**Tracked unmanned ground vehicle with a pan-tilt sensor head**

**Who needs it and why**
- Systems integrators who set up each vehicle for one customer's site: perimeter patrol, inspection and carrying stores over ground unsafe for people.
- 25 vehicles a year.

**Moving and carrying**
- 250 kg payload.
- 48 V system, 3 kW continuous drive power.
- At least 4.5 km/h on the level, for 3 h with full payload.
- Climbs short 25° banks fully laden, and holds there without power. Turns on the spot.
- Crosses 150 mm kerbs.
- Mean ground pressure below 25 kPa, fully laden.
- Tows a 2.5 t wheeled trailer on firm, level ground. The hitch withstands a 4,800 N pull.

**Seeing**
- Carries a day camera (70 × 70 × 150 mm), thermal camera (76 × 60 × 110 mm) and laser rangefinder (126 × 48 × 140 mm), 3 kg together.
- Follows a target round the vehicle any number of times, at 45°/s or more.
- Looks 25° up and down, with the lenses never below 0.9 m.

**Size and mass**
- At most 1,550 mm long, 950 mm wide and 1,400 mm high, in any position of the head.
- At most 450 kg without payload.

**Must fit**
- Payload frames: two rows of M10 threads, 402 mm apart, at 100 mm pitch, with at least three free per row.
- Trailer eye 30 mm thick, on an upright 25 mm pin.

**Site and safety**
- Rain, mud, loose stones and air up to 35 °C.
- Emergency stop to ISO 13850: by hand, standing or kneeling behind the vehicle, and by radio. If the stop link is lost, power is off and the vehicle braked within 1 s.
- A dead vehicle can be towed away without being opened.
- Electronics can be exchanged on site with hand tools.

# The design

**What 650 kg asks of the tracks**

I allow 400 kg for the vehicle and 250 kg for payload, 6.4 kN in all. With 7% rolling resistance, a 25° bank takes 3.1 kN. Turning on the spot at a friction of 0.6 takes about 1.4 kN from each track. The trailer, at 3%, takes 0.74 kN, or 1.2 kN with the vehicle's own resistance.

**Keeping the sprocket on the ground**

Two bought rubber tracks, 180 mm wide, touch the ground from the first road wheel to the rear sprocket, 829 mm. That gives 6.4 kN / (2 × 0.18 × 0.829 m) = 21 kPa.

A raised sprocket would let the hull ride higher, but contact would end at the last road wheel. That leaves 548 mm and 32 kPa, over the limit. A fourth wheel station at the same pitch would restore the contact. With the sprocket then set behind it as far as the idler stands ahead of the first wheel, the vehicle would be about 1,556 mm long, just over the limit. Set closer, the station would fit, but it takes four more wheels and their suspension. So the sprocket stays low.

The front idler is raised instead, with its axle at 335 mm. On the ground its axle would stand at 134 mm, below the top of a 150 mm kerb.

**Two drives in a narrow hull**

At the 950 mm width limit the hull could be 538 mm wide inside. Two motors end to end across it, each 244 mm long with brake and encoder, would leave 25 mm for each reducer. I lay the motors lengthwise and use right-angle gearboxes 125 mm wide. The hull is then 450 mm wide and the vehicle 850 mm.

Each 1.5 kW motor gives 4.8 N m at 3,000 rpm, 12 N m at peak. Through 30:1 at 92% that is 130 N m and 330 N m at the sprocket. Its effective radius is 12 × 72 / 2π = 137.5 mm, so both tracks pull 1.9 kN continuously and 4.8 kN at peak. Towing is continuous duty; banks and turns on the spot are short-time duty. The gearbox is rated for 200 N m, 400 N m at peak. At 100 rpm the vehicle does 5.2 km/h. The 12 N m spring brakes hold 2 × 12 × 30 / 0.1375 = 5.2 kN.

The gearbox doesn't carry the belt's pull. Each sprocket shaft runs in two 30207 taper roller bearings in a turned housing bolted to the hull. As set, the belt's two runs pull with about 5 kN, 43 mm outside the outer bearing's middle, which bends the 35 mm seat to 51 MPa. A stone in the belt and full drive together can nearly double that. The shaft is 42CrMo4, the sprocket 450 HB wear plate.

**Letting the belt swallow a stone**

A plain screw tensioner would be simpler, but a stone caught in the belt would load shaft and frame without limit. Here the screw pushes the idler through a die spring. At 50 mm of deflection and 89 N/mm it gives 4.45 kN. A stone can drive the idler back 20 mm, to 6.2 kN, before a steel tube stops it. Acetal shoes guide the idler's fork.

The first wheel pair meets obstacles first, so it hangs on a sprung arm. Its strut starts at 2.1 kN and reaches 5.4 kN after 22 mm. The other two pairs share a bogie that rocks 12° each way. Wheels are turned aluminium with bonded tyres. Hard steel rings on their inner faces take the belt's guide horns.

**A head that never unwinds**

A cable loop would limit pan to about a turn, so pan has a slip ring. Both axes use the same kind of drive unit: frameless motor, 100:1 strain wave reducer, brake and angle sensor.

With the head at an estimated 20 kg and 0.48 × 0.37 m in plan, its inertia is about 0.6 kg m². The motor's rotor, seen through 100:1, adds about 1.5 kg m². Reaching 60°/s in 0.2 s takes 11 N m. The reducer gives 24 N m, 54 N m at peak. At 24 N m and 60°/s the motor needs 16.8 V against its own voltage and 3.7 V for its resistance, within the 24 V supply. The brake holds 0.6 × 100 = 60 N m.

The cameras sit about 0.2 m above the tilt axis and, at 30° of tilt, weigh on it with about 3 N m. Steel plates low in the head balance them. The pan reducer's own bearing carries the head, an estimated 53 N m for each g of side shock. Tilt has a second bearing at the far end, on a hollow trunnion that lets the head's cable through.

**A mast that must not hum with the track**

At full speed 1.44 m/s / 0.072 m = 20 track links pass each second. On the 6 mm deck alone the mast would be soft. A 15 mm plate under the deck ties its foot to bolts beside both payload rails. I estimate 25 Hz for the rocking head, still to be tested.

**Loads go into the hull's walls**

The rails lie over the hull's rim and its 6 mm side walls, so payload hardly bends the deck. Ribs stand beside the bolts of the track frames. The hitch is bolted through an 8 mm doubler between two ribs; 4.8 kN is 1.2 kN on each of its four M12 bolts.

**Making twenty-five a year**

Nothing here repays casting or injection tools.
- Hull and track frames are laser-cut steel, folded where needed, and welded. S355 is used for side walls and frames, S235 for most of the rest. The track frames' pivot bores and bolting faces are machined after welding.
- The deck is 6 mm aluminium, 12 kg lighter than the same plate in steel.
- Round parts are turned.
- The head's hood is formed from ABS with 1° of draft. Its curved cheeks are printed in PA12.

**Sealing, heat and stops**

The hull is closed, with gaskets, bonded seals under through bolts and a membrane breather. A fan moves the air inside past motors and electronics. At an estimated 19 W/K, 250 W of loss warms it by 13 K.

A 51.2 V, 100 Ah battery lies low in the middle bay. Stop buttons on the tail and at about 1 m, a radio stop receiver and both brake releases sit in one loop. It feeds the contactor, the drive brakes and the joint drivers. Leads to mast and nose run forward over the battery. Leads to mast and rear frame unplug at the deck.

**Building and servicing it**

The drives go into the open hull first, then bearing housings and sprockets from outside, then track frames and belts. The deck follows with its mast, then the head and the rear frame. The wired electronics tray, 342 × 382 mm, lifts out through a 346 × 392 mm hatch, and all its screws lie under the opening.

That hatch doesn't reach the radio and the driving camera at the front; for them alone the whole deck would have to come off. So a second gasketed hatch, 200 × 110 mm, opens at the nose. The radio, 176 × 36 mm in plan, lifts straight out, and the camera follows once it's drawn back from the nose plate.

**Check against the brief**

- Payload 250 kg: the strength of rails, hull and track frames under it is still to be worked out. 48 V, 3 kW: met, 2 × 1.5 kW.
- Speed: met, 5.2 km/h.
- Three hours: to be tested. On soft ground, at 10% rolling resistance, I expect 1.4 kW, so 5.1 kWh lasts 3.6 h.
- 25° bank and turning on the spot: force met, 4.8 kN at peak. How long the motors bear it is to be tested. Holding: met, 5.2 kN.
- Kerb: to be tested.
- Ground pressure: met, 21 kPa.
- Trailer: met, 1.2 of 1.9 kN. Hitch load: the jaw is rated for 3 t, but the stress in the tail wall and its ribs must be calculated before release. 25 mm pin: met; the jaw is 42 mm high inside.
- Sensors: all three fit. Pan endless, tilt 30° each way, 60°/s: met. Lowest lens at full downward tilt: 1,016 mm, met.
- Size: met, 1,417 × 850 mm, and about 1,240 mm high with the head tilted.
- Mass: met at about 400 kg, to be weighed. That is 50 kg over my first estimate of 350 kg.
- Payload threads: met, four free per row.
- Sealing and 35 °C: to be tested. At full drive power I expect 750 W of loss and 27 K by the time the battery is flat, so 62 °C inside; each unit's rating must be checked against that.
- Stops: both heights and radio provided. The receiver opens 0.5 s after losing its link; the full second and ISO 13850 are to be tested.
- Towing when dead: met, by two pull handles on the tail.
- Electronics exchange: met, for the tray through its hatch once the payload is off, and for the radio and driving camera through the one at the nose. For the units in the head and rear box it has yet to be tried.

Weak spots that stay open:
- The low sprocket puts the hull's rear well 66 mm above the ground, so a single rock between the tracks can strike it. The buyer must say what stones to expect; the well may need a thicker floor.
- The first wheel rises only 16 mm. If the kerb test shows that's too little, its strut needs more stroke.
- Payload has about 500 mm of deck behind the mast, the last 300 mm of it between the rear frame's legs, and covers the tray's hatch. I have to ask the buyer whether it can come off for service.
- Changing the battery means lifting the deck. Whether that can wait for a workshop is also a question for the buyer.

One I couldn't leave at that: the rear box hides the ground for about 4 m behind from the head, so someone kneeling at the tail's stop button could be backed over. A wide-angle camera on the back of that box therefore looks rearward, 50° down. Its lens is 879 mm up and 26 mm behind the hitch, so neither rear frame nor hitch stands before the strip. From the hitch to 4 m behind, the strip reaches from 42° below the camera's axis to 38° above, and the far edge of the vehicle's width lies 36° aside; the camera sees 50° up and down and 65° to each side. Before release, it must be tested to show the whole strip across the vehicle's full width.

design.py (build123d, millimetres) builds the pieces and their assembly, and ends with product, the parts list, where each made piece names the folder of its shop programs. Its other words: bodies: what moves as one, the first standing still; joins: how the copies of a body hold; joints: a tree, each at 0 in the pose drawn; stops: copies that meet at the end of a range; loops: pins that close a linkage; couples: gears, screws, belts and cables; rolls: how it runs on the floor; springs: their two ends; cables: drawn only; order: each copy with the way it comes from, and how far; show: about six seconds of the product at work; along: threaded on before the wire is fixed; carries: the load of its use; yearly: how many are made in a year; spec: the ratings, loads, sizes and flows of such a product; drives: what moves each axis; tools: tool points with their payload. Part 1 of 5:

FILE: design.py
"""Tracked unmanned ground vehicle with a pan-tilt sensor head. The nose points to -y; +x is the vehicle's left."""
import math
from collections import defaultdict
from functools import cache

from build123d import *


X, Y, Z = Vector(1, 0, 0), Vector(0, 1, 0), Vector(0, 0, 1)
SIDES = (-1, 1)  # right, left
PITCH = {3: 0.5, 4: 0.7, 5: 0.8, 6: 1, 8: 1.25, 10: 1.5, 12: 1.75, 16: 2}  # ISO coarse threads
CLEAR = {3: 3.4, 4: 4.5, 5: 5.5, 6: 6.6, 8: 9, 10: 11, 12: 13.5, 16: 17.5}  # ISO 273 medium
CORE = {3: 2.5, 4: 3.3, 5: 4.2, 6: 5, 8: 6.8, 10: 8.5, 12: 10.2, 16: 14}  # tap drills
TIGHT = 0.02  # interference of a bearing's ring: N7 in a bore, m5 on a shaft
SHORT_THREAD, FLANGE_THREAD, DECK_BOX_THREAD, EDGE_THREAD, BOLT_THREAD, SHAFT_THREAD, RING_THREAD = 9, 14, 12, 13, 26, 36, 10  # depths of blind threads


def polar(circle, count, start=0):
    """Points on a bolt circle of that diameter."""
    return [(circle / 2 * math.cos(a), circle / 2 * math.sin(a)) for a in (math.radians(start + 360 * k / count) for k in range(count))]


def grid(u, v):
    """The four corners of a hole pattern u by v."""
    return [(i * u / 2, j * v / 2) for i in SIDES for j in SIDES]


# ---- Hull
HULL_HALF, SIDE_T, SHELL_T, SHELL_R = 225, 6, 4, 6
INSIDE = HULL_HALF - SIDE_T
NOSE_Y, TAIL_Y, CREASE_Z, CHIN_Y, BELLY_Z = -600, 624, 285, -470, 184
WELL_TOP_Y, WELL_Y, WELL_Z = 300, 375, 66
SEAM_Y = -370  # butt weld of nose and belly
DRAIN_Y, DRAIN_D, DRAIN_L = 590, 10, 8  # DIN 906 plug in the floor of the well
FLOOR_Z = BELLY_Z + SHELL_T
DECK_Z, LID_T, GASKET_T, GASKET_SET, RIM_T, RIM_W = 440, 6, 2, 1.7, 8, 24
RIM_Z = DECK_Z - LID_T - GASKET_SET
WALL_Z = RIM_Z - RIM_T
BULKHEAD_Y, SIGNAL_X, POWER_X, PORT_Z, PORT_D = (-456, 165), 50, 160, 385, 50  # bulkheads and their cable ports
FAN_SIDE, FAN_T, FAN_BORE, FAN_Z, FAN_SCREWS, RETURN_PORT = 120, 38, 116, 270, grid(105, 105), (-190, -10, 350, 405)  # in the rear bulkhead
LID_X, LID_PITCH = HULL_HALF - RIM_W / 2, 150
LID_Y = [NOSE_Y + RIM_W / 2 + k * LID_PITCH for k in range(9)]
RAIL_T, RAIL_W, RAIL_Y, RAIL_HOLE_X = 15, 36, -170, 201  # payload rails
RAIL_HOLE_Y = range(-65, 600, 100)
ANTENNA_X, ANTENNA_Y, ANTENNA_TOP, BRACKET_T = 204, -640, 840, 5
BRACKET_SCREWS = [(LID_X, LID_Y[0]), (2 * ANTENNA_X - LID_X - 30, LID_Y[0])]
RAIL_SCREWS = [(s * LID_X, y) for s in SIDES for y in LID_Y if y > RAIL_Y]
LID_SCREWS = [(s * LID_X, y) for s in SIDES for y in LID_Y[1:] if y < RAIL_Y] + [(s * 70, y) for s in SIDES for y in (LID_Y[0], LID_Y[-1])]
RIM_HOLES = LID_SCREWS + RAIL_SCREWS + [(s * x, y) for s in SIDES for x, y in BRACKET_SCREWS]
TOW_X, TOW_Y, TOW_Z, TOW_T = 184, -622, 331, 10
SHACKLE_JAW, SHACKLE_EAR, SHACKLE_HEAD = 22, 10, 13  # its pin is clear of the lug before its head reaches the track's edge
SHACKLE_X = TOW_X + (SHACKLE_JAW - TOW_T) / 2 - 0.5  # it hangs with its inner ear against the lug
NOSE_CAMERA_Z, NOSE_CAMERA_HOLES, COAX_AT = 391, grid(52, 22), (140, 408)
TAIL_PANEL_Z, STOP_X, ISOLATOR_X, CHARGE_X, VENT_X = 385, 52, 150, -10, -140
STUD_X, STUD_END = 20, 55  # of the isolator
HITCH_Z, HITCH_HOLES, DOUBLER_HALF, DOUBLER_T = 265, grid(90, 56), 76, 8
JAW_HALF, HITCH_PIN, HITCH_REACH, CLIP_WIRE, CLIP_DROP = 35, 25, 64, 5, 38  # the pin drops in from above, with its clip under the jaw
RIB_W, RIB_T, RIB_GAP = 20, 8, 20  # ribs beside the frames' bolts and the hitch
SEAL_T = {8: 1, 10: 1.5, 12: 1.5}  # bonded seals on bolts through the hull
HATCH_Y, HATCH, HATCH_LAND, HATCH_T = 369, (346, 392), 13, 5  # service hatch, its middle and opening: the whole tray lifts out through it
HATCH_SCREWS = [(i * (HATCH[0] + HATCH_LAND) / 4, HATCH_Y + j * (HATCH[1] + HATCH_LAND) / 4) for i in range(-2, 3) for j in range(-2, 3) if 2 in (abs(i), abs(j))]
NOSE_HATCH_Y, NOSE_HATCH = -505, (200, 110)  # a second one, for the radio and the driving camera
NOSE_HATCH_SCREWS = [(i * (NOSE_HATCH[0] + HATCH_LAND) / 2, NOSE_HATCH_Y + j * (NOSE_HATCH[1] + HATCH_LAND) / 2) for i in (-1, 0, 1) for j in (-1, 0, 1) if i or j]

# ---- Tracks
TRACK_X, BELT_W, LINKS, CARCASS, TREAD, CORD = 335, 180, 41, 10, 14, 4.5
BELT_T = CARCASS + TREAD
SAG_R, BULGE_R = 10000, 1100  # the upper run sags, the front run bows out
WHEEL_R, WHEEL_IN, WHEEL_W, TYRE_T, WHEEL_PITCH = 75, 36, 42, 7, 274
WEAR_D, WEAR_T, WEAR_SEAT, WEAR_SCREWS, WHEEL_CAP_T = 146, 4, 100, polar(116, 4), 6  # the track's guide horns run on a hard ring on each wheel's inner face
AXLE_Z = BELT_T + WHEEL_R
BOGIE_Y, ARM_Y, PIVOT_Z, BOGIE_SWING, ARM_SWING = 122, -340, 210, 12, 14
WHEEL_Y = [BOGIE_Y + k * WHEEL_PITCH / 2 for k in (-3, -1, 1)]
SPROCKET_Y, SPROCKET_R, SPROCKET_TEETH, SPROCKET_T = 540, 133, 12, 20
SPROCKET_Z = BELT_T + SPROCKET_R
IDLER_Y, IDLER_Z, IDLER_R, IDLER_W = -497, 335, 110, 20
IDLER_SEAT, IDLER_FLANGE, IDLER_RIM, IDLER_SPOKES, SPOKE_W = 64, 94, 16, 5, 14  # a spoked wheel of hard plate on a light hub
IDLER_SCREWS = polar(78, IDLER_SPOKES)
FORK_GAP, LINK_T = 40, 6  # bogie, arm and fork plates all stand this far apart
LINK_OUT = FORK_GAP / 2 + LINK_T
BEARING_W, BEARING_GAP, BEARING_IN = 14, 8, 39  # 6204-2RS: 20 x 47 x 14
BEARING_PAIR, BEARING_SEAT = 2 * BEARING_W + BEARING_GAP, 46.97  # P7, for an outer ring that turns in aluminium; the bearing's C3 play allows for it
HANGER_W, HANGER_R, BUSH_D, BUSH_FLANGE = 36.6, 20, 23, 1.5
SLEEVE_D, STOP_ARM, STOP_SLOT, HANGER_TAIL = 19.98, 60, 22, (36, 82)  # the bogie's stop sleeve swings in a slot of its hanger
HANGER_WEB_H, HANGER_WEB_T = 35, 8
# The strut works on a lever of 90, the track's pull on 63 to 59 and the ground on 51 to 76. With the track at its tension, the
# wheel starts to rise at 0.65 kN and meets the bump stop at 5 kN; the track alone would need 3 kN to lift it
STRUT_TOP, STRUT_FOOT, STRUT_PIN = (-192, 216), (-300, 127), 12  # its foot lies behind the wheel
STRUT_L, ARM_PIVOT = math.dist(STRUT_TOP, STRUT_FOOT), Vector(ARM_Y, PIVOT_Z)
STRUT_STROKE = STRUT_L - (ARM_PIVOT + (Vector(STRUT_FOOT) - ARM_PIVOT).rotate(Axis.Z, ARM_SWING) - Vector(STRUT_TOP)).length
FRAME_HALF, FRAME_T, FRAME_FLOOR_T, FRAME_Z = 57, 4, 6, 238
FRAME_IN = FRAME_HALF - FRAME_T
FRAME_WEB_T = 8  # the inner side, which takes the bosses
FRAME_TOE, FRAME_BROW, FRAME_HEEL = (-472, FRAME_Z), (-431, 361), (150, 283)
FRAME_FRONT_W, WASH_W, WASH_SLOTS = 21, 50, [(-300, -250), (-135, -45), (5, 75)]  # slots in the floor let mud and water out
FRAME_BOSSES = [(-400, 270), (-400, 328), (-130, 275), (95, 262)]
BOSS_L = TRACK_X - FRAME_IN - FRAME_WEB_T - HULL_HALF
BOSS_SPIGOT, FRAME_STUD, STUD_PROUD, FRAME_TAB = 24, 45, 20.5, 20
# Tensioner: stations along its axis, back from the idler's axle
TENSION_SLOPE, TENSION_RANGE = 7.3, (-40, 10)
SHANK_S, SHANK_END, CHEEK_S, GUIDE_S, COLLAR_S, SEAT_S, END_S, ROD_L = 168, 208, 216, (70, 182), 268, 480, 638, 550
CROSS_T, COLLAR_T, COLLAR_L, COLLAR_THREAD, RECOIL_TUBE, RECOIL_WALL = 12, 8, 38, 24, 25, 3
CHEEK_NOSE, SHOE_WEB, SHOE_LIP, SHOE_PLAY, SHOE_SCREW_S = 28, 4, 5, 0.25, (105, 135)  # acetal shoes, screwed to the fork's cheeks, at a friction of 0.2
SHOE_S, SHOE_OUT, SHOE_HALF = GUIDE_S[0] + TENSION_RANGE[0], LINK_OUT + SHOE_WEB, FORK_GAP / 2 + SHOE_LIP
# The spring bears on the track, with 1.8 times its tension: 50 x 254 at 89 N/mm, rated to 76 of deflection. Set to 50, it gives 4.5 kN and the track
# 2.4 kN. The idler follows the swing arm forward by 8 (2.0 kN in the track), and a stone drives it back to the recoil stop (70, 6.2 kN)
RECOIL_D, RECOIL_BORE, RECOIL_FREE, RECOIL, FOLLOW = 49, 26, 254, 20, 10
RECOIL_L = SEAT_S - COLLAR_S - COLLAR_T
# The track is right when the rod's pinned nut stands FOLLOW off the frame's end; with the track off, that nut keeps the spring caged.
# With the spring free the rod still stands 18 out of the frame, so the nut draws the spring in and lets it right out
CASTLE_S, CASTLE_H, CASTLE_BODY, CASTLE_CROWN, CASTLE_SLOT, ROLL_D, ROLL_L = END_S + CROSS_T + FOLLOW, 15, 10, 16, 3.5, 3, 16  # DIN 935 M12, ISO 8752
ROD_END, ROLL_S = SHANK_S + ROD_L, CASTLE_S + CASTLE_BODY + 2
ROD_THREADS = (COLLAR_S + COLLAR_L - SHANK_S, ROD_END - END_S - CROSS_T)  # front and rear

# ---- Track drive: z runs outward from the hull's side
DRIVE_SPIGOT, DRIVE_FLANGE, DRIVE_FLANGE_T, DRIVE_BOLTS = 90, 160, 14, polar(124, 6, 30)
ORING_R, ORING_CORD, ORING_GROOVE = 72.5, 3, (4.2, 2.3)  # the ring lies outside the bolts
CUP_IN, CUP_OUT, TAPER_T, SEAL_AT, HUB_SEAT, SHAFT_END, SHAFT_TAIL = 25, 58, 18.25, 87, 89, 160, -115
HOUSING_END = 98  # it reaches over the hub: a labyrinth, packed with grease, in front of the seal
SPROCKET_AT = TRACK_X - HULL_HALF - SPROCKET_T / 2
HUB_FLANGE_AT, HUB_FLANGE_T, HUB_END, HUB_SPIGOT, HUB_BOLTS = SPROCKET_AT + SPROCKET_T, 10, 175, 70, polar(120, 6)
HUB_KEY, GEAR_KEY = (10, 8, 5, 50, 127, 35), (8, 7, 4, 70, -65, 30)  # DIN 6885: width, height, depth in the shaft, length, place, shaft
HUB_FLUTES, FLUTE_D, FLUTE_L = polar(96, 12), 12, 35
GEARBOX_W, GEAR_RATIO, MOTOR_AT, MOTOR_BOLTS = 125, 30, (-85, 105, -70), grid(99, 99)  # motor: forward, up, inward
MOTOR_L, BRAKE_L, BRAKE_BOLTS, ENCODER_BOLTS = 170, 46, polar(94, 3, 90), polar(68, 2)
LEVER_R, LEVER_Z, LEVER_ANGLE, RELEASE_PULL, RELEASE_ROPE = 76, 21, 60, 10, 2  # each brake's hand release is pulled from the tail
RELEASE_X, RELEASE_Z, _ = Vector(HULL_HALF + MOTOR_AT[2], SPROCKET_Z + MOTOR_AT[1]) + Vector(-LEVER_R, 0).rotate(Axis.Z, -LEVER_ANGLE)
SWITCH_R, SWITCH_Z, SWITCH_W = 68, (28, 44), 10  # the lever at rest holds a switch shut

# ---- Battery and electronics
BATTERY, BATTERY_Y, BATTERY_BOLTS, BAR_T = (380, 530, 195), -143, grid(300, 566), 12
TRAY_Z, TRAY_T, TRAY_Y, TRAY_HALF = 345, 6, (178, 560), 171
LEDGE_X, LEDGE_END, TRAY_SCREWS = 153, 452, [(s * 162, y) for s in SIDES for y in (188, 333, 444)]  # the tray lies on bare ledges, which lead its heat into the hull's sides
TERMINAL_X, TERMINAL_Y = (135, 165), 220
EAR_T, TRAY_PORT = 3, (30, 90, 210, 335)
UNITS = {  # width, depth and height of the case, and its place on the tray
    "Motor controller": ((166, 130, 48), (-75, 262)),
    "Contactor": ((52, 52, 58), (116, 365)),
    "Fuse holder": ((36, 100, 34), (140, 274)),
    "Branch fuse": ((24, 30, 36), (30, 385)),
    "Converter": ((120, 70, 36), (-82, 417)),
    "Computer": ((140, 100, 52), (-88, 506)),
    "Video switch": ((84, 36, 28), (110, 420)),
    "Inertial unit": ((30, 26, 22), (-128, 354)),
}
SAFETY_BOARD, SAFETY_AT, SAFETY_HOLES, BOARD_T, POST_H = (130, 90), (95, 495), grid(120, 80), 1.6, 10
SAFETY_HEADERS = {"pan": (-51, -29), "head": (-40, -29), "right brake": (-29, -29), "left brake": (-20, -29), "fan": (-5, -29), "contactor": (44, -29),
                  "controller": (-51, -9), "supply": (-51, 11), "stop": (STOP_X - SAFETY_AT[0], 31), "top stop": (50, 31), "remote stop": (56, 14)}
RADIO, RADIO_Z, GNSS = (150, 70, 36), 285, (160, 90, 34)
BEND, LANE_Z, SOCKET_RIM, SOCKET_DEPTH = 3.3, 412, 2.5, 1  # cables bend round this many diameters; signal leads run at that height
INLET_FLANGE, INLET_TAIL, INLET_DEEP, PLUG_L, ELBOW_DROP, ELBOW_REACH = 4, 10, 8, 45, 24, 35  # M12 connectors (IEC 61076-2-101) in the deck and under the mast

# ---- Mast, pan and tilt
MAST_Y, MAST_D, MAST_WALL, MAST_TOP, FOOT_T, FOOT_BOLTS = -36, 120, 5, 590, 12, polar(150, 6)
FOOT_D, FOOT_RING_R, MAST_INLETS = 180, 82.5, {"pan": -28, "head": 0, "net": 28}  # the foot shuts the mast, and carries the sockets of its three leads
# The plate under the mast is bolted up beside both rails: the head rocks at about 25 Hz, and the track's links pass at 20 at most
MAST_PLATE, MAST_PLATE_T, MAST_TIES = (392, 300), 15, [(s * 178, MAST_Y + y) for s in SIDES for y in (-110, 0, 110)]
COLLAR_D, COLLAR_H, COLLAR_BORE, PAN_D, PAN_TOP, PAN_ANGLE = 134, 22, 108, 118, 703, -33
TILT_Z, TILT_RANGE, POST_D, POST_BORE, POST_SEAT, BARREL_D, BARREL_HALF = 895, 33, 108, 90, 98, 112, 82
RADIAL, POST_RADIAL = (45, 135, 225, 315), [22.5 + 45 * k for k in range(8)]  # screws round collar and barrel, and round the post
# Tilt stops, 3 degrees beyond the controller's limits: a lug behind the barrel between two buffers on the head
LUG_ANGLE, LUG_T, BUFFER_R, BUFFER_D, BUFFER_L = 10, 10, 76, 22, 15
BUFFERS = [polar(2 * BUFFER_R, 1, LUG_ANGLE + s * (TILT_RANGE + math.degrees(math.asin((BUFFER_D + LUG_T) / 2 / BUFFER_R))))[0] for s in SIDES]
# The joint cartridge: z runs from the reducer's seat toward the output
MOUTH, OUTPUT_Z, FLANGE_Z, POST_SCREW_Z, CARTRIDGE_D, CARTRIDGE_FLANGE, CARTRIDGE_BORE = 22, 20, 40, 32, 84, 8, 100
STACK_Z, STACK, CARTRIDGE_END, PLATE_T, JOINT_BRAKE_L, JOINT_POST, INPUT_Z = -44, 10, -62, 9, 16, 24, -35.5
PLATE_END = CARTRIDGE_END - PLATE_T
DRIVER_Z, DRIVER_D, DRIVER_BORE, TUBE_END = PLATE_END - 2 - JOINT_POST, 83, 20, -95
REDUCER_BOLTS, OUTPUT_BOLTS, INPUT_BOLTS, CARTRIDGE_BOLTS = polar(74, 12), polar(40, 12), polar(25.5, 6), polar(92, 4, 45)
DRIVER_HEADERS = {"bus": (-25, 0), "motor": (0, -34.5), "brake": (22, 26)}  # all on the face that looks away from the motor
LEAD_R, LEAD_ANGLE, LEAD_NOTCH, SLIP_POST, SLIP_STUB, SLEEVE_L, SLEEVE_IN = 31.5, 30, 8, 35, 10, 58, 20
PLATE_BOLTS, DRIVER_BOLTS, FLANGE_BOLTS, TRUNNION_BOLTS = polar(77, 3, 60), polar(74, 3), polar(72, 4), polar(52, 4, 45)
PAN_SEAT = PAN_TOP - MOUTH
POST_FOOT = PAN_TOP + 2 - TILT_Z
CAP_T, CAP_SCREW, TRUNNION_T, HEAD_PILOT, OUTPUT_WEB, LEAD_PORT_D = 6, 7, 6, 31, 12, 5
TUBE_D, TUBE_BORE, TUBE_NECK, TUBE_TOP, TUBE_THREAD, MAGNET_SEAT, MAGNET_T = 18, 13, 16, 39, 10, 17, 4  # the tube goes in from the tail with its magnet; a nut clamps it in the flange
FLANGE_SPIGOT, DOWEL_D, DOWEL_L, DOWEL_ANGLE = 56, 5, 16, 45  # they centre and clock the head
DOWEL_AT, DOWEL_SLOT = polar(72, 1, DOWEL_ANGLE), (7, DOWEL_D + 0.04)  # the head's slot points at the spigot, so the dowel only clocks it

# ---- Head: from the tilt axis, looking along -y
SLOT_HALF, HEAD_PLATE_T, SEAM_Z, HEAD_BASE_T, WEIGHT_T = 100, 10, 75, 5, 12
HOOD_HALF, HOOD_FRONT, HOOD_REAR, HOOD_TOP, HOOD_R, HOOD_WALL, HOOD_DRAFT = 221, -130, 210, 312, 85, 3, 1
HOOD_MID, HOOD_FOOT = (HOOD_FRONT + HOOD_REAR) / 2, SEAM_Z + 1
HOOD_SCREW_Y, HOOD_SCREW_Z = (-10, 90), 104
WINDOW, DOME, ARCH = (-124, -14, 165, 238), (-19, 226, 58), (0, 32, 82)  # x0, x1, z0, z1; x, z, radius
DAY_AT, THERMAL_AT, RANGER_AT, RANGER_PITCH, SHADE_D, SHADE_L, SHADE_FLOOR = (87, 201), (-19, 246), (-50, 187), 50, 112, 60, 4
BENCH_Y, BENCH_T, BENCH_SCREW_X = -66, 10, (-130, -60, 60, 130)
RANGER_FRAME = (98, 46)
DAY_BOLTS, THERMAL_BOLTS, RANGER_BOLTS, SHADE_BOLTS = grid(54, 54), [(-32, 0), (32, 0)], [(-56, 0), (56, 0)], polar(92, 3, 90)
CHEEK_WALL = 4
SEAM_W, SEAM_DEPTH, TOP_SEAM_Z, RIM_SEAM_X, LATCH_X, LATCH_SCREWS = 1.6, 1, 63, 110, 227, [(40, 32), (40, 50)]
COVER_SEAM = [(-106, SEAM_Z + 1), (-106, 36), (-92, 26), (-92, 12), (120, 12), (120, SEAM_Z + 1)]  # y and z round the side cover
CHEEK_ROWS = [  # z, front, rear, outside, corner radius
    (SEAM_Z, HOOD_FRONT, HOOD_REAR, HOOD_HALF, 85), (42, -128, 208, 219, 84), (10, -130, 208, 220, 82), (-20, -141, 209, 229, 78),
    (-52, -153, 210, 237, 72), (-90, -159, 210, 240, 68), (-130, -152, 203, 239, 66), (-165, -133, 184, 235, 62),
    (-195, -100, 151, 226, 56), (-213, -62, 113, 212, 48), (-222, -22, 73, 192, 38)]
CHEEK_SCREWS, HEAD_PLATE_SCREW_Y = [(150, -114), (196, -50), (196, 130), (150, 194)], (-90, 120, 165)
WEIGHT_BOLTS, POD_UNIT, POD_AT = [(-100, -110), (150, -110), (25, -190)], (130, 90, 55), (25, -110)
LOOP_X, LOOP_TOP, LOOP_FOOT = 241, (110, -52), (158, 15)  # the outside cable leaves the cheek's side at y, z and enters its bottom at x, y
PLUG_KNEE, PLUG_LEAN, PLUG_BOOT, FITTING_THREAD = 12, 58, 30, 16

# ---- Deck box and rear frame
DECK_BOX, DECK_BOX_Y, DECK_BOX_LID, DECK_BOX_SCREWS, DECK_BOX_FEET, WIND_BOLTS = (100, 110, 70), -295, 10, grid(84, 94), [(-25, 0), (25, 0)], grid(44, 44)
BEACON_AT, BEACON_BOLTS, DECK_BOX_PORT = (-165, -500), [(0, -12), (0, 12)], 20
LEG_T, LEG_Z, LEG_TOP, LEG_FLANGE, LEG_BOLT_Y = 4, DECK_Z + RAIL_T, 850, 38, RAIL_HOLE_Y[-3:]
LEG_KNEE, LEG_HIP, LEG_BACK, LEG_HOLES = (606, 560), (690, 744), 705, [(572, 775), (572, 825)]
PANEL_T, PANEL_FLANGE, PANEL_HOLE, BRACE_HOLES, BACK_HOLES = 3, 34, 22, (-70, 70), (-24, 24)
BRACE_AT, BRACE_LEAN = (643, 652), math.degrees(math.atan2(LEG_HIP[0] - LEG_KNEE[0], LEG_HIP[1] - LEG_KNEE[1]))
BACK_AT = (690, 800)
BOX_Y, BOX_W, BOX_H, BOX_WALL, BOX_R, BOX_HALF, BOX_CAP = 615, 170, 68, 5, 12, 316, 52
BOX_SCREWS, CAP_SCREWS, PUCK_X = [(s * RAIL_HOLE_X, y) for s in SIDES for y in (-40, 45)], [(BOX_HALF - 10, y) for y in (-50, 50)], (-272, -120)
CAP_SIDE_Z, VISOR_L, VISOR_T = 52, 14, 4
REAR_CAMERA_AT, REAR_CAMERA_BOLTS, BOX_PORTS, MAST_PORT = (-60, 41), [(-34, 0), (34, 0)], [(130, 20), (-120, 20), (155, -25), (165, 20)], 90
DECK_PORTS = [(x, 590) for x in (100, 70, 130, 160)]  # sockets for the rear frame's leads: network, supply, upper stop and remote stop
REAR_CAMERA_TILT, REAR_CAMERA_LEAD = 50, (24, -12, 30)  # it looks down behind the tail; its lead leaves the case's side, clear of the screws
CAMERA_PORT, BOX_LEAD = (REAR_CAMERA_AT[0] - 50, REAR_CAMERA_AT[1] + REAR_CAMERA_LEAD[1]), 8  # camera and port: x and height on the box's back
STATION_AT, STATION_SCREWS = BOX_PORTS[2], grid(40, 54)  # the upper emergency stop, 1 m above the ground
RECEIVER, RECEIVER_X, AERIAL_D, AERIAL_L = (80, 60, 34), 258, 10, 58  # of the remote stop; its aerial stands in the box's plastic cap
RECEIVER_AT = Pos(RECEIVER_X, 0) * Rot(0, 0, 90)

# ---- The bought units' cases and sockets. A socket: the way it faces, its two places on that face, and its cable's diameter
CASES = {**{name: size for name, (size, _) in UNITS.items()}, "Battery": BATTERY, "Radio": RADIO, "Navigation unit": GNSS, "Stop receiver": RECEIVER, "Laser supply": POD_UNIT, "Video processor": POD_UNIT,
         "Driving camera": (64, 36, 40), "Day camera": (70, 70, 150), "Thermal camera": (76, 60, 110), "Rangefinder": (126, 48, 140)}
SOCKETS = {
    "Battery": {"charge": (Y, 36, 185, 7), "bus": (Y, 46, 174, 4)},
    "Fuse holder": {"battery": (-Y, 10, 20, 9), "load": (Y, 10, 20, 9)},
    "Contactor": {"live": (Y, 14, 34, 9), "coil": (Y, 21, 47, 4), "load": (-X, -7, 13, 9), "branch": (-X, 13, 29, 6)},
    "Motor controller": {"minus": (X, -57, 13, 9), "plus": (Y, 65, 13, 9), "battery": (X, -42, 23, 4), "safety": (Y, 49, 41, 5), "bus": (Y, 27, 43, 4), "return": (Y, 5, 20, 6),
                         "right encoder": (X, -30, 10, 5), "left encoder": (X, -18, 10, 5), "right motor": (X, 26, 24, 11), "left motor": (X, 46, 24, 11)},
    "Branch fuse": {"live": (X, -7, 29, 6), "load": (-X, 7, 29, 6)},
    "Converter": {"feed": (X, -25, 29, 6), "switch": (X, -9, 13, 4), "board": (X, 7, 28, 6), "computer": (X, 23, 20, 4), "return": (-Y, 12, 20, 6)},
    "Computer": {"inertial": (-Y, -40, 43, 3), "wind": (-Y, 20, 43, 4), "bus": (-Y, 40, 43, 4), "supply": (X, -36, 20, 4), "net": (X, -22, 42, 5), "rear": (X, 24, 46, 6)},
    "Video switch": {"supply": (-X, -12, 13, 4), "head": (Z, -28, -10, 5), "radio": (Z, -16, -10, 5), "computer": (Z, -28, 10, 5), "rear": (Z, 8, 10, 6)},
    "Inertial unit": {"bus": (Z, 0, 0, 3)},
    "Radio": {"net": (Y, SIGNAL_X, 20, 5), "camera": (Y, 0, 20, 4), "beacon": (Y, -40, 20, 3), "right antenna": (-X, 0, 20, 4), "left antenna": (X, 0, 20, 4)},
    "Navigation unit": {"net": (X, 20, 24, 6), "supply": (-X, 20, 24, 6), "near antenna": (-X, 0, 28, 3), "far antenna": (-X, -12, 28, 3), "camera": (-X, 35, 24, 4)},
    "Stop receiver": {"loop": (Y, 20, 22, 4)},
    "Video processor": {"trunk": (-Y, -25, 30, 5), "day": (-Y, 3, 40, 5), "thermal": (-Y, 15, 40, 5), "laser": (-Y, 27, 40, 5), "service": (Y, -10, 48, 4)},
    "Laser supply": {"video": (Y, 27, 40, 5), "rangefinder": (Y, 15, 40, 5), "arming": (X, 0, 30, 6), "return": (-Y, -10, 48, 4)},
    "Driving camera": {"net": (-Z, 0, -10, 4)},
    **{name: {"net": (-Z, 0, 0, 5)} for name in ("Day camera", "Thermal camera", "Rangefinder")},
}


# ---- Sketches and features that many pieces use
def outline(*corners):
    """A face with straight sides; a corner's third number rounds it."""
    points, ends = [Vector(*c[:2]) for c in corners], []
    for k, corner in enumerate(corners):
        here, r = points[k], corner[2] if len(corner) > 2 else 0
        back, on = (points[k - 1] - here).normalized(), (points[(k + 1) % len(points)] - here).normalized()
        half = math.radians(back.get_angle(on)) / 2
        ends.append((here + back * r / math.tan(half), here + (back + on).normalized() * r * (1 / math.sin(half) - 1), here + on * r / math.tan(half)) if r else (here,))
    edges = []
    for k, end in enumerate(ends):
        edges += [Edge.make_three_point_arc(*end)] if len(end) == 3 else []
        if (ends[(k + 1) % len(ends)][0] - end[-1]).length > 1e-6:
            edges.append(Edge.make_line(end[-1], ends[(k + 1) % len(ends)][0]))
    face = Face(Wire(edges))
    return face if face.normal_at().Z > 0 else -face


def oblong(u0, u1, v0, v1, r=0):
    return outline((u0, v0, r), (u1, v0, r), (u1, v1, r), (u0, v1, r))


def disc(u, v, d):
    return Face(Wire.make_circle(d / 2, Plane((u, v, 0))))


def strip(path, t, r):
    """The section of a folded sheet whose metal lies left of the path, with inside bend radius r."""
    points = [Vector(*p) for p in path]
    lefts = [Z.cross(b - a).normalized() for a, b in zip(points, points[1:])]
    near, far = [], []
    for point, a, b in zip(points, [lefts[0], *lefts], [*lefts, lefts[-1]]):
        turn, across = a.cross(b).Z, point + (a + b) * t / (1 + a.dot(b))
        near.append((point.X, point.Y, 0 if abs(turn) < 1e-9 else r + t * (turn > 0)))
        far.append((across.X, across.Y, 0 if abs(turn) < 1e-9 else r + t * (turn < 0)))
    return outline(*near, *far[::-1])


def profile(*corners):
    """Radius and height round a turned section, from corners given as diameter, height and chamfer."""
    points, out = [Vector(c[0] / 2, c[1]) for c in corners], []
    for k, corner in enumerate(corners):
        nears = (points[k - 1], points[(k + 1) % len(points)]) if len(corner) > 2 else ()
        out += [points[k] + (near - points[k]).normalized() * corner[2] for near in nears] or [points[k]]
    return [(p.X, p.Y) for p in out]


def ring(bore, d, z0, z1, edge=0):
    return profile(*[(*corner, edge) if edge and corner[0] else corner for corner in ((bore, z0), (d, z0), (d, z1), (bore, z1))])


def spin(section, mode=Mode.ADD):
    revolve(Plane.XZ * outline(*section), Axis.Z, mode=mode)


def slab(plane, face, start, end, mode=Mode.ADD):
    """Extrudes a face that is drawn on the plane from start to end along its normal."""
    extrude(plane.offset(start) * face, end - start, dir=plane.z_dir, mode=mode)


def on(point, way, clock=None):
    """A place whose z points that way, and whose x points along clock."""
    way = Vector(way).normalized()
    return Location(Plane(Vector(point), x_dir=clock or (Y if abs(way.X) > 0.99 else (X - way * way.X)), z_dir=way))


def holes(points, way, d, depth, thread=0, sink=0):
    """Drills from the points that way. thread: a blind tapped hole, with its tap drill running on; sink: a 90 degree countersink."""
    mouth = [(sink / 2, -1), (sink / 2, 0), (d / 2, (sink - d) / 2)] if sink else [(d / 2, -0.5)]
    if thread:
        core, floor = CORE[d] / 2, depth + 3 * PITCH[d]
        foot = [(d / 2, depth), (core, depth), (core, floor), (0, floor + 0.6 * core)]
    else:
        foot = [(d / 2, depth), (0, depth)]
    tool = Solid.revolve(Plane.XZ * outline((0, mouth[0][1]), *mouth, *foot), 360, Axis.Z)
    add([on(point, way) * tool for point in points], mode=Mode.SUBTRACT)


def sunk(points, way, d, depth, below=0):
    """Holes for ISO 10642 screws."""
    holes([Vector(p) + Vector(way).normalized() * below for p in points], way, CLEAR[d], depth, sink=2.24 * d)


def level(points, z):
    return [(u, v, z) for u, v in points]


def rays(d, z, angles=RADIAL):
    """Point and outward way of each radial screw on that diameter."""
    return [(Vector(d / 2, 0, z).rotate(Axis.Z, a), X.rotate(Axis.Z, a)) for a in angles]


def turned(section):
    with BuildPart() as piece:
        spin(section)
    return piece.part


def shell_path():
    return [(NOSE_Y, WALL_Z), (NOSE_Y, CREASE_Z), (CHIN_Y, BELLY_Z), (SEAM_Y, BELLY_Z), (WELL_TOP_Y, BELLY_Z), (WELL_Y, WELL_Z), (TAIL_Y, WELL_Z), (TAIL_Y, WALL_Z)]


def ears(size):
    """The four screw holes of a bought electronics case."""
    return grid(size[0] + 14, size[1] - 14)


SIDE, FRONT = Plane.YZ, Plane.XZ  # drawn as y, z and as x, z; FRONT's normal points forward


# ---- Hull
def make_hull_side():
    top, crease, chin, _, step, well, heel, tail = shell_path()
    out = SHELL_R + SHELL_T
    with BuildPart() as side:
        slab(SIDE, outline(top, (*crease, out), (*chin, out), (*step, SHELL_R), (*well, out), (*heel, out), tail), 0, SIDE_T)
        holes([(0, SPROCKET_Y, SPROCKET_Z)], X, DRIVE_SPIGOT + 0.4, SIDE_T)
        holes([(0, SPROCKET_Y + u, SPROCKET_Z + v) for u, v in DRIVE_BOLTS], X, CLEAR[10], SIDE_T)
        holes([(0, y, z) for y, z in FRAME_BOSSES[1:-1]], X, CLEAR[12], SIDE_T)
        holes([(0, *FRAME_BOSSES[k]) for k in (0, -1)], X, 12.2, SIDE_T)  # close on the first and last stud: they set the track frame
    return side.part


def make_nose_plate():
    with BuildPart() as nose:
        slab(SIDE, strip(shell_path()[:4], SHELL_T, SHELL_R), -INSIDE, INSIDE)
        holes([(0, NOSE_Y, NOSE_CAMERA_Z)], Y, 22, SHELL_T)
        holes([(u, NOSE_Y, NOSE_CAMERA_Z + v) for u, v in NOSE_CAMERA_HOLES], Y, CLEAR[5], SHELL_T)
        holes([(s * COAX_AT[0], NOSE_Y, COAX_AT[1]) for s in SIDES], Y, 8, SHELL_T)
    return nose.part


def make_belly_plate():
    with BuildPart() as belly:
        slab(SIDE, strip(shell_path()[3:], SHELL_T, SHELL_R), -INSIDE, INSIDE)
        for x, d in ((STOP_X, 22.3), (ISOLATOR_X, 22.3), (CHARGE_X, 22.3), (VENT_X, 22.3)):  # IEC 60947-5-1 panel holes
            holes([(x, TAIL_Y, TAIL_PANEL_Z)], -Y, d, SHELL_T)
        holes([(u, TAIL_Y, HITCH_Z + v) for u, v in HITCH_HOLES], -Y, CLEAR[12], SHELL_T)
        holes([(s * RELEASE_X, TAIL_Y, RELEASE_Z) for s in SIDES], -Y, 12.4, SHELL_T)
        holes([(0, DRAIN_Y, WELL_Z)], Z, DRAIN_D, SHELL_T)
    return belly.part


def bulkhead(ports, screws, opening):
    with BuildPart() as wall:
        slab(FRONT, outline((12 - INSIDE, FLOOR_Z), (INSIDE - 12, FLOOR_Z), (INSIDE, FLOOR_Z + 12), (INSIDE, WALL_Z), (-INSIDE, WALL_Z), (-INSIDE, FLOOR_Z + 12)), -SHELL_T, 0)
        slab(FRONT, opening, -SHELL_T, 0, Mode.SUBTRACT)
        for x, z, d in ports:
            holes([(x, 0, z)], Y, d, SHELL_T)
        holes(screws, Y, 4, SHELL_T)
    return wall.part


FAN_HOLES, RADIO_HOLES = [(u, 0, FAN_Z + v) for u, v in FAN_SCREWS], [(u, 0, RADIO_Z + v) for u, v in ears(RADIO)]


def make_bulkhead():
    return bulkhead([(SIGNAL_X, PORT_Z, PORT_D), (POWER_X, PORT_Z, PORT_D), (0, FAN_Z, FAN_BORE)], FAN_HOLES, oblong(*RETURN_PORT, 20))


def make_front_bulkhead():
    return bulkhead([(SIGNAL_X, PORT_Z, PORT_D)], RADIO_HOLES, oblong(*RETURN_PORT, 20))


def deck_frame(t, d):
    with BuildPart() as frame:
        slab(Plane.XY, oblong(-HULL_HALF, HULL_HALF, NOSE_Y, TAIL_Y, 2), 0, t)
        slab(Plane.XY, oblong(RIM_W - HULL_HALF, HULL_HALF - RIM_W, NOSE_Y + RIM_W, TAIL_Y - RIM_W, 8), 0, t, Mode.SUBTRACT)
        holes(level(RIM_HOLES, 0), Z, d, t)
    return frame.part


def make_deck_rim():
    return deck_frame(RIM_T, 6)


def make_deck_gasket():
    return deck_frame(GASKET_T, CLEAR[6])


def hatch_outline(land, y=HATCH_Y, opening=HATCH):
    w, d = (size / 2 + land for size in opening)
    return oblong(-w, w, y - d, y + d, 5)


def nose_hatch_outline(land):
    return hatch_outline(land, NOSE_HATCH_Y, NOSE_HATCH)


def make_hatch():
    with BuildPart() as hatch:
        slab(Plane.XY, hatch_outline(HATCH_LAND), 0, HATCH_T)
        sunk(level(HATCH_SCREWS, HATCH_T), -Z, 4, HATCH_T)
    return hatch.part


def make_hatch_gasket():
    with BuildPart() as gasket:
        slab(Plane.XY, hatch_outline(HATCH_LAND) - hatch_outline(0), 0, GASKET_T)
        holes(level(HATCH_SCREWS, 0), Z, CLEAR[4], GASKET_T)
    return gasket.part


def make_nose_hatch():
    with BuildPart() as hatch:
        slab(Plane.XY, nose_hatch_outline(HATCH_LAND), 0, HATCH_T)
        sunk(level(NOSE_HATCH_SCREWS, HATCH_T), -Z, 4, HATCH_T)
    return hatch.part


def make_nose_hatch_gasket():
    with BuildPart() as gasket:
        slab(Plane.XY, nose_hatch_outline(HATCH_LAND) - nose_hatch_outline(0), 0, GASKET_T)
        holes(level(NOSE_HATCH_SCREWS, 0), Z, CLEAR[4], GASKET_T)
    return gasket.part


def make_deck_lid():
    with BuildPart() as lid:
        slab(Plane.XY, oblong(-HULL_HALF, HULL_HALF, NOSE_Y, TAIL_Y, 2), -LID_T, 0)
        sunk(level(LID_SCREWS, 0), -Z, 6, LID_T)
        holes(level(RIM_HOLES[len(LID_SCREWS):], 0), -Z, CLEAR[6], LID_T)
        holes([(0, MAST_Y, 0)], -Z, MAST_PORT, LID_T)
        holes([(u, MAST_Y + v, 0) for u, v in FOOT_BOLTS] + level(MAST_TIES, 0), -Z, CLEAR[8], LID_T)
        holes([(u, DECK_BOX_Y + v, 0) for u, v in DECK_BOX_FEET] + [(BEACON_AT[0] + u, BEACON_AT[1] + v, 0) for u, v in BEACON_BOLTS], -Z, 4, LID_T)
        holes([(0, DECK_BOX_Y, 0)], -Z, 12, LID_T)  # M12 x 1.5 gland
        slab(Plane.XY, hatch_outline(0), -LID_T, 0, Mode.SUBTRACT)
        slab(Plane.XY, nose_hatch_outline(0), -LID_T, 0, Mode.SUBTRACT)
        holes(level(HATCH_SCREWS + NOSE_HATCH_SCREWS, 0), -Z, 4, LID_T)
        holes([(*BEACON_AT, 0)], -Z, 6, LID_T)
        holes(level(DECK_PORTS, 0), -Z, 16, LID_T)  # M16 x 1.5 sockets
    return lid.part


def make_mast_plate():
    w, d = MAST_PLATE
    with BuildPart() as plate:
        slab(Plane.XY, oblong(-w / 2, w / 2, MAST_Y - d / 2, MAST_Y + d / 2, 15), 0, MAST_PLATE_T)
        holes([(0, MAST_Y, 0)], Z, MAST_PORT, MAST_PLATE_T)
        sunk([(u, MAST_Y + v, 0) for u, v in FOOT_BOLTS], Z, 8, MAST_PLATE_T)
        holes(level(MAST_TIES, 0), Z, 8, MAST_PLATE_T)
    return plate.part


def payload_rail(s):
    with BuildPart() as rail:
        slab(Plane.XY, oblong(s * (HULL_HALF - RAIL_W), s * HULL_HALF, RAIL_Y, TAIL_Y, 3), 0, RAIL_T)
        sunk([(x, y, RAIL_T) for x, y in RAIL_SCREWS if x * s > 0], -Z, 6, RAIL_T)
        holes([(s * RAIL_HOLE_X, y, 0) for y in RAIL_HOLE_Y], Z, 10, RAIL_T)
    return rail.part


def make_right_rail():
    return payload_rail(-1)


def make_left_rail():
    return payload_rail(1)


def make_tow_lug():
    with BuildPart() as lug:
        slab(SIDE, outline((NOSE_Y, TOW_Z + 45), (NOSE_Y - 3, TOW_Z + 45), (TOW_Y - 14, TOW_Z + 6, 12), (TOW_Y - 14, TOW_Z - 12, 12), (NOSE_Y - 3, TOW_Z - 30), (NOSE_Y, TOW_Z - 30)), -TOW_T / 2, TOW_T / 2)
        holes([(-TOW_T / 2, TOW_Y, TOW_Z)], X, 10.5, TOW_T)
    return lug.part


def make_hitch_doubler():
    with BuildPart() as plate:
        slab(Plane.XY, oblong(-DOUBLER_HALF, DOUBLER_HALF, -55, 55, 8), 0, DOUBLER_T)
        holes(level(HITCH_HOLES, 0), Z, CLEAR[12], DOUBLER_T)
    return plate.part


def rib(floor):
    """A flat on edge from that floor up to the rim; it stands off its wall along +y, and its foot clears the corner."""
    with BuildPart() as flat:
        slab(SIDE, outline((0, floor + 10), (10, floor), (RIB_W, floor), (RIB_W, WALL_Z), (0, WALL_Z)), -RIB_T / 2, RIB_T / 2)
    return flat.part


def make_side_rib():
    return rib(FLOOR_Z)


def make_tail_rib():
    return rib(WELL_Z + SHELL_T)


def make_battery_bar():
    with BuildPart() as bar:
        slab(Plane.XY, oblong(-190, 190, -15, 15), 0, BAR_T)
        holes([(u, 0, 0) for u, _ in BATTERY_BOLTS[::2]], Z, 8, BAR_T)
    return bar.part


LEDGE_Y = (TRAY_Y[0] + LEDGE_END) / 2
LEDGE_HOLES = [(x, y - LEDGE_Y) for x, y in TRAY_SCREWS if x > 0]


def make_tray_ledge():
    half = LEDGE_END - LEDGE_Y
    with BuildPart() as ledge:
        slab(Plane.XY, outline((LEDGE_X, -half, 8), (INSIDE, -half), (INSIDE, half), (LEDGE_X, half, 8)), -LINK_T / 2, LINK_T / 2)
        holes(level(LEDGE_HOLES, LINK_T / 2), -Z, 6, LINK_T)
    return ledge.part


def make_electronics_tray():
    with BuildPart() as tray:
        slab(Plane.XY, oblong(-TRAY_HALF, TRAY_HALF, *TRAY_Y, 10), 0, TRAY_T)
        slab(Plane.XY, oblong(*TRAY_PORT, 15), 0, TRAY_T, Mode.SUBTRACT)
        holes(level(TRAY_SCREWS, 0), Z, CLEAR[6], TRAY_T)
        holes([(x + u, y + v, 0) for size, (x, y) in UNITS.values() for u, v in ears(size)], Z, 4, TRAY_T)
        holes([(SAFETY_AT[0] + u, SAFETY_AT[1] + v, 0) for u, v in SAFETY_HOLES], Z, 3, TRAY_T)
    return tray.part


def make_safety_board():
    w, d = SAFETY_BOARD
    with BuildPart() as board:
        slab(Plane.XY, oblong(-w / 2, w / 2, -d / 2, d / 2), 0, BOARD_T)
        holes(level(SAFETY_HOLES, 0), Z, 3.2, BOARD_T)
    return board.part


def make_antenna_bracket():
    with BuildPart() as bracket:
        slab(Plane.XY, outline((ANTENNA_X - 18, ANTENNA_Y - 18, 12), (ANTENNA_X + 18, ANTENNA_Y - 18, 12), (ANTENNA_X + 36, NOSE_Y, 6), (ANTENNA_X + 36, NOSE_Y + 26, 6), (ANTENNA_X - 54, NOSE_Y + 26, 6), (ANTENNA_X - 54, NOSE_Y, 6)), -BRACKET_T / 2, BRACKET_T / 2)
        holes(level(BRACKET_SCREWS, -BRACKET_T / 2), Z, CLEAR[6], BRACKET_T)
        holes([(ANTENNA_X, ANTENNA_Y, -BRACKET_T / 2)], Z, 16.3, BRACKET_T)  # N-type bulkhead
    return bracket.part


# ---- Track frame: x = 0 is the middle of the track
TENSION = Pos(0, IDLER_Y, IDLER_Z) * Rot(-90 - TENSION_SLOPE, 0, 0) * Rot(0, 0, 180)  # z runs back along the tensioner, and y up


def wedge(t):
    slab(SIDE, outline(FRAME_TOE, (FRAME_HEEL[0], FRAME_Z), FRAME_HEEL, FRAME_BROW), -t / 2, t / 2)


def make_frame_side():
    with BuildPart() as side:
        wedge(FRAME_T)
    return side.part


def make_frame_web():
    half = FRAME_WEB_T / 2
    with BuildPart() as web:
        wedge(FRAME_WEB_T)
        holes([(-half, y, z) for y, z in FRAME_BOSSES], X, BOSS_SPIGOT + 0.2, FRAME_WEB_T)
        for s in (GUIDE_S[1], SEAT_S):  # slots for the tabs of fork guide and spring seat
            slab(Plane(TENSION), oblong(-half, half, -FRAME_TAB / 2 - 0.1, FRAME_TAB / 2 + 0.1), s - 0.2, s + CROSS_T + 0.2, Mode.SUBTRACT)
    return web.part


def slotted_plate(length, t, slot, windows=()):
    """A plate between the frame's sides, slotted from its front end for the idler."""
    with BuildPart() as plate:
        slab(Plane.XY, outline((-FRAME_IN, 0), (-21, 0), (-21, slot, 8), (21, slot, 8), (21, 0), (FRAME_IN, 0), (FRAME_IN, length), (-FRAME_IN, length)), 0, t)
        for window in windows:
            slab(Plane.XY, window, 0, t, Mode.SUBTRACT)
    return plate.part


FLOOR_Y = FRAME_TOE[0] + 7


def make_frame_floor():
    return slotted_plate(FRAME_HEEL[0] - FLOOR_Y - 4, FRAME_FLOOR_T, 85, [oblong(-WASH_W / 2, WASH_W / 2, a - FLOOR_Y, b - FLOOR_Y, 20) for a, b in WASH_SLOTS])


def make_frame_top():
    return slotted_plate(round(math.dist(FRAME_BROW, FRAME_HEEL)) - 6, FRAME_T, 90)


def make_frame_front():
    with BuildPart() as front:
        slab(Plane.XY, oblong(-FRAME_FRONT_W / 2, FRAME_FRONT_W / 2, 0, round(math.dist(FRAME_TOE, FRAME_BROW)) - 2), -FRAME_T, 0)
    return front.part


def frame_room(s):
    """From the tensioner's axis at that station, down to the frame's floor and up to its top, less a welder's gap."""
    point, up = Vector(IDLER_Y, IDLER_Z) + Vector(s, 0).rotate(Axis.Z, -TENSION_SLOPE), Y.rotate(Axis.Z, -TENSION_SLOPE)
    roof = Z.cross(Vector(FRAME_HEEL) - Vector(FRAME_BROW)).normalized()
    return round((FRAME_Z + FRAME_FLOOR_T - point.Y) / up.Y + 0.1, 1), round(((Vector(FRAME_BROW) - point).dot(roof) - FRAME_T) / up.dot(roof) - 0.1, 1)


def cross_plate(s, *openings, start=-FRAME_IN, tab=True):
    """It stands between floor and top at that station; its tab enters the frame's web."""
    with BuildPart() as plate:
        with BuildSketch():
            add(oblong(start, FRAME_IN, *frame_room(s + CROSS_T)))
            if tab:
                add(oblong(0, FRAME_IN + FRAME_WEB_T, -FRAME_TAB / 2, FRAME_TAB / 2))
            add(openings, mode=Mode.SUBTRACT)
        extrude(amount=CROSS_T / 2, both=True)
    return plate.part


def guide_way():
    """The window in which the fork's shoes slide."""
    side, half = SHOE_OUT + SHOE_PLAY, SHOE_HALF + SHOE_PLAY
    return oblong(-side, side, -half, half)


def make_cheek_guide():
    return cross_plate(GUIDE_S[0], guide_way(), start=FORK_GAP / 2, tab=False)


def make_fork_guide():  # the spring passes through it
    return cross_plate(GUIDE_S[1], guide_way())


SHOE_SCREWS, SHOE_CHANNEL = [(SHOE_OUT, 0, s) for s in SHOE_SCREW_S], FORK_GAP + 0.1


def shoe_outline():
    """Seen from the side; its rear corners lead it into the guides."""
    return outline((-SHOE_HALF, SHOE_S), (SHOE_HALF, SHOE_S), (SHOE_HALF, CHEEK_S - 2), (SHOE_HALF - 2, CHEEK_S), (2 - SHOE_HALF, CHEEK_S), (-SHOE_HALF, CHEEK_S - 2))


def make_guide_shoe():  # a channel that clasps a cheek of the fork, and comes out with it
    with BuildPart() as shoe:
        slab(SIDE, shoe_outline(), FORK_GAP / 2, SHOE_OUT)
        slab(SIDE, oblong(-SHOE_CHANNEL / 2, SHOE_CHANNEL / 2, SHOE_S, CHEEK_S), FORK_GAP / 2, LINK_OUT, Mode.SUBTRACT)
        sunk(SHOE_SCREWS, -X, 4, SHOE_WEB)
    return shoe.part


def make_spring_seat():
    return cross_plate(SEAT_S, disc(0, 0, RECOIL_TUBE + 0.2))


RECOIL_STOP = (COLLAR_S + COLLAR_L + RECOIL, SEAT_S + CROSS_T)


def make_recoil_stop():  # it also keeps the spring straight
    return turned(ring(RECOIL_TUBE - 2 * RECOIL_WALL, RECOIL_TUBE, *RECOIL_STOP))


def make_frame_end():
    half = CLEAR[12] / 2
    return cross_plate(END_S, outline((-half, -20), (half, -20), (half, half, half), (-half, half, half)), tab=False)


HANGER_WEB_Y = (ARM_Y, BOGIE_Y - HANGER_R + HANGER_WEB_T / 2)


def make_hanger_web():  # it stands over a hanger and takes its load into both sides
    rod = IDLER_Z - (HANGER_WEB_Y[1] - IDLER_Y) * math.tan(math.radians(TENSION_SLOPE)) - FRAME_Z - FRAME_FLOOR_T
    with BuildPart() as web:
        slab(FRONT, oblong(-FRAME_IN, FRAME_IN, 0, HANGER_WEB_H), -HANGER_WEB_T / 2, HANGER_WEB_T / 2)
        holes([(0, -HANGER_WEB_T / 2, rod)], Y, 15, HANGER_WEB_T)
    return web.part


def frame_boss_section(stock=0):
    """With that stock on the face, which is milled after welding."""
    end = BOSS_L + FRAME_WEB_T
    return profile((0, -stock), (36, -stock, 1 + stock), (36, BOSS_L), (BOSS_SPIGOT, BOSS_L), (BOSS_SPIGOT, end, 1), (0, end))


def make_frame_boss():
    with BuildPart() as boss:
        spin(frame_boss_section())
        holes([(0, 0, 0)], Z, 12, BOLT_THREAD, thread=True)
    return boss.part


def hanger_outline(half=HANGER_R, drop=HANGER_R):
    rise, r = FRAME_Z - PIVOT_Z, HANGER_R
    return outline((-HANGER_R, rise), (-half, -drop, r), (half, -drop, r), (HANGER_R, rise))


def stop_slot():
    """The stop sleeve meets its ends at the ends of the bogie's swing."""
    sweep = BOGIE_SWING - math.degrees((STOP_SLOT - SLEEVE_D) / 2 / STOP_ARM)
    with BuildSketch() as slot:
        SlotArc(Edge.make_circle(STOP_ARM, start_angle=270 - sweep, end_angle=270 + sweep), STOP_SLOT)
    return slot.face()


def hanger(shape):
    with BuildPart() as block:
        slab(Plane.XY, shape, -HANGER_W / 2, HANGER_W / 2)
        holes([(0, 0, -HANGER_W / 2)], Z, BUSH_D, HANGER_W)  # H7 seat of two 20 x 23 flanged bushes
    return block.part


def make_pivot_hanger():
    return hanger(hanger_outline())


def make_bogie_hanger():
    return hanger(hanger_outline(*HANGER_TAIL) - stop_slot())

def make_strut_lug():
    rise = FRAME_Z - STRUT_TOP[1]
    with BuildPart() as lug:
        slab(SIDE, outline((-22, rise), (-11, -13, 12), (11, -13, 12), (22, rise)), -LINK_T / 2, LINK_T / 2)
        holes([(-LINK_T / 2, 0, 0)], X, STRUT_PIN, LINK_T)
    return lug.part


def make_bogie_plate():
    drop, half = AXLE_Z - PIVOT_Z, WHEEL_PITCH / 2
    with BuildPart() as plate:
        slab(SIDE, outline((0, 31, 22), (-half - 24, drop + 12, 20), (-half - 24, drop - 24, 20), (half + 24, drop - 24, 20), (half + 24, drop + 12, 20)), -LINK_T / 2, LINK_T / 2)
        holes([(-LINK_T / 2, s * half, drop) for s in SIDES], X, 20, LINK_T)
        holes([(-LINK_T / 2, 0, 0), (-LINK_T / 2, 0, -STOP_ARM)], X, 12.2, LINK_T)
    return plate.part


def make_arm_plate():
    u, v = WHEEL_Y[0] - ARM_Y, AXLE_Z - PIVOT_Z
    with BuildPart() as plate:
        slab(SIDE, outline((-28, 18, 18), (u - 18, v - 24, 18), (u + 30, v - 24, 18), (10, 22, 16)), -LINK_T / 2, LINK_T / 2)
        holes([(-LINK_T / 2, u, v)], X, 20, LINK_T)
        holes([(-LINK_T / 2, 0, 0)], X, 12.2, LINK_T)
        holes([(-LINK_T / 2, STRUT_FOOT[0] - ARM_Y, STRUT_FOOT[1] - PIVOT_Z)], X, STRUT_PIN, LINK_T)
    return plate.part


PIVOT_SLEEVE = ring(12.2, SLEEVE_D, -FORK_GAP / 2, FORK_GAP / 2, 0.4)
BEARING_SPACER = ring(20.2, 27, 0, BEARING_GAP, 0.3)
WHEEL_SPACER = ring(20.2, 27, 0, BEARING_IN - LINK_OUT, 0.3)
AXLE_END = BEARING_IN + BEARING_PAIR - 0.5
WHEEL_AXLE = profile((0, -AXLE_END), (19.98, -AXLE_END, 0.8), (19.98, -FORK_GAP / 2), (30, -FORK_GAP / 2, 0.5), (30, FORK_GAP / 2, 0.5), (19.98, FORK_GAP / 2), (19.98, AXLE_END, 0.8), (0, AXLE_END))
RIM_D, WHEEL_RECESS = 2 * (WHEEL_R - TYRE_T), (60, 120, 20)  # the dish: inner and outer diameter, depth
SEAT_0 = BEARING_IN - WHEEL_IN + BEARING_W
RIM = [(WEAR_SEAT, 0, 0.5), (WEAR_SEAT, WEAR_T), (RIM_D, WEAR_T), (RIM_D, WHEEL_W)]
WHEEL_CAP = profile((13, 0, 0.5), (27, 0), (27, 1), (46, 1, 0.3), (46, WHEEL_CAP_T, 1), (13, WHEEL_CAP_T, 0.5))
ROAD_WHEEL = profile((BEARING_SEAT, 0, 0.6), *RIM, (BEARING_SEAT, WHEEL_W, 0.6), (BEARING_SEAT, SEAT_0 + BEARING_GAP), (41, SEAT_0 + BEARING_GAP), (41, SEAT_0), (BEARING_SEAT, SEAT_0))
HUB_HALF = BEARING_PAIR / 2
IDLER_HUB = profile((BEARING_SEAT, -HUB_HALF, 0.6), (IDLER_FLANGE, -HUB_HALF, 0.5), (IDLER_FLANGE, -IDLER_W / 2), (IDLER_SEAT - 0.04, -IDLER_W / 2), (IDLER_SEAT - 0.04, HUB_HALF, 1),
                    (BEARING_SEAT, HUB_HALF, 0.6), (BEARING_SEAT, BEARING_GAP / 2), (41, BEARING_GAP / 2), (41, -BEARING_GAP / 2), (BEARING_SEAT, -BEARING_GAP / 2))
SPRING_COLLAR = profile((12, 0), (RECOIL_D, 0, 0.5), (RECOIL_D, COLLAR_T, 0.5), (RECOIL_TUBE, COLLAR_T), (RECOIL_TUBE, COLLAR_L, 1), (13, COLLAR_L), (13, COLLAR_THREAD), (12, COLLAR_THREAD))


def make_pivot_sleeve():
    return turned(PIVOT_SLEEVE)


def make_bearing_spacer():
    return turned(BEARING_SPACER)


def make_wheel_spacer():
    return turned(WHEEL_SPACER)


def make_wheel_cap():  # its land clamps the inner ring, and its rim shuts the hub's bore
    return turned(WHEEL_CAP)


def make_wheel_axle():
    with BuildPart() as axle:
        spin(WHEEL_AXLE)
        for s in SIDES:
            holes([(0, 0, s * AXLE_END)], Z * -s, 12, BOLT_THREAD, thread=True)
    return axle.part


def make_road_wheel():
    inner, outer, depth = WHEEL_RECESS
    with BuildPart() as wheel:
        spin(ROAD_WHEEL)
        spin(ring(inner, outer, WHEEL_W - depth, WHEEL_W), Mode.SUBTRACT)
        holes(level(WEAR_SCREWS, WEAR_T), Z, 4, RING_THREAD, thread=True)
    return wheel.part


def make_wear_ring():
    with BuildPart() as hard:
        spin(ring(WEAR_SEAT + 0.5, WEAR_D, 0, WEAR_T))
        sunk(level(WEAR_SCREWS, 0), Z, 4, WEAR_T)
    return hard.part


def make_tyre():  # vulcanised on its wheel
    return turned(profile((WEAR_D, WEAR_T), *RIM[2:], (2 * WHEEL_R, WHEEL_W, 2.5), (2 * WHEEL_R, WEAR_T + 2)))


def make_idler():  # its rim runs on the track's steel links, between the horns
    with BuildPart() as idler:
        with BuildSketch() as windows:
            Circle(IDLER_R - IDLER_RIM)
            Circle(IDLER_FLANGE / 2, mode=Mode.SUBTRACT)
            with PolarLocations(IDLER_R / 2, IDLER_SPOKES):
                Rectangle(IDLER_R, SPOKE_W, mode=Mode.SUBTRACT)
            fillet(windows.vertices(), 8)
        slab(Plane.XY, disc(0, 0, 2 * IDLER_R), -IDLER_W / 2, IDLER_W / 2)
        extrude(windows.sketch, IDLER_W / 2, both=True, mode=Mode.SUBTRACT)
        holes([(0, 0, -IDLER_W / 2)], Z, IDLER_SEAT, IDLER_W)
        holes(level(IDLER_SCREWS, -IDLER_W / 2), Z, 6, IDLER_W)
    return idler.part


def make_idler_hub():
    with BuildPart() as hub:
        spin(IDLER_HUB)
        sunk(level(IDLER_SCREWS, -HUB_HALF), Z, 6, HUB_HALF - IDLER_W / 2)
    return hub.part


def make_fork_shank():
    half = FORK_GAP / 2
    with BuildPart() as shank:
        slab(Plane.XY, oblong(-half, half, -half, half, 1), SHANK_S, SHANK_END)
        holes([(0, 0, SHANK_END)], -Z, 12, SHANK_END - SHANK_S)
    return shank.part


def make_fork_cheek():  # its shoulders meet the front guide when the idler is drawn right back
    half = FORK_GAP / 2
    edge = [(CHEEK_NOSE, -half, 18), (CHEEK_NOSE, SHOE_S), (half, SHOE_S), (half, CHEEK_S)]
    with BuildPart() as cheek:
        slab(SIDE, outline(*edge, *[(-y, *rest) for y, *rest in edge[::-1]]), -LINK_T / 2, LINK_T / 2)
        holes([(-LINK_T / 2, 0, 0)], X, 12.2, LINK_T)
        holes([(-LINK_T / 2, 0, s) for s in SHOE_SCREW_S], X, 4, LINK_T)
    return cheek.part
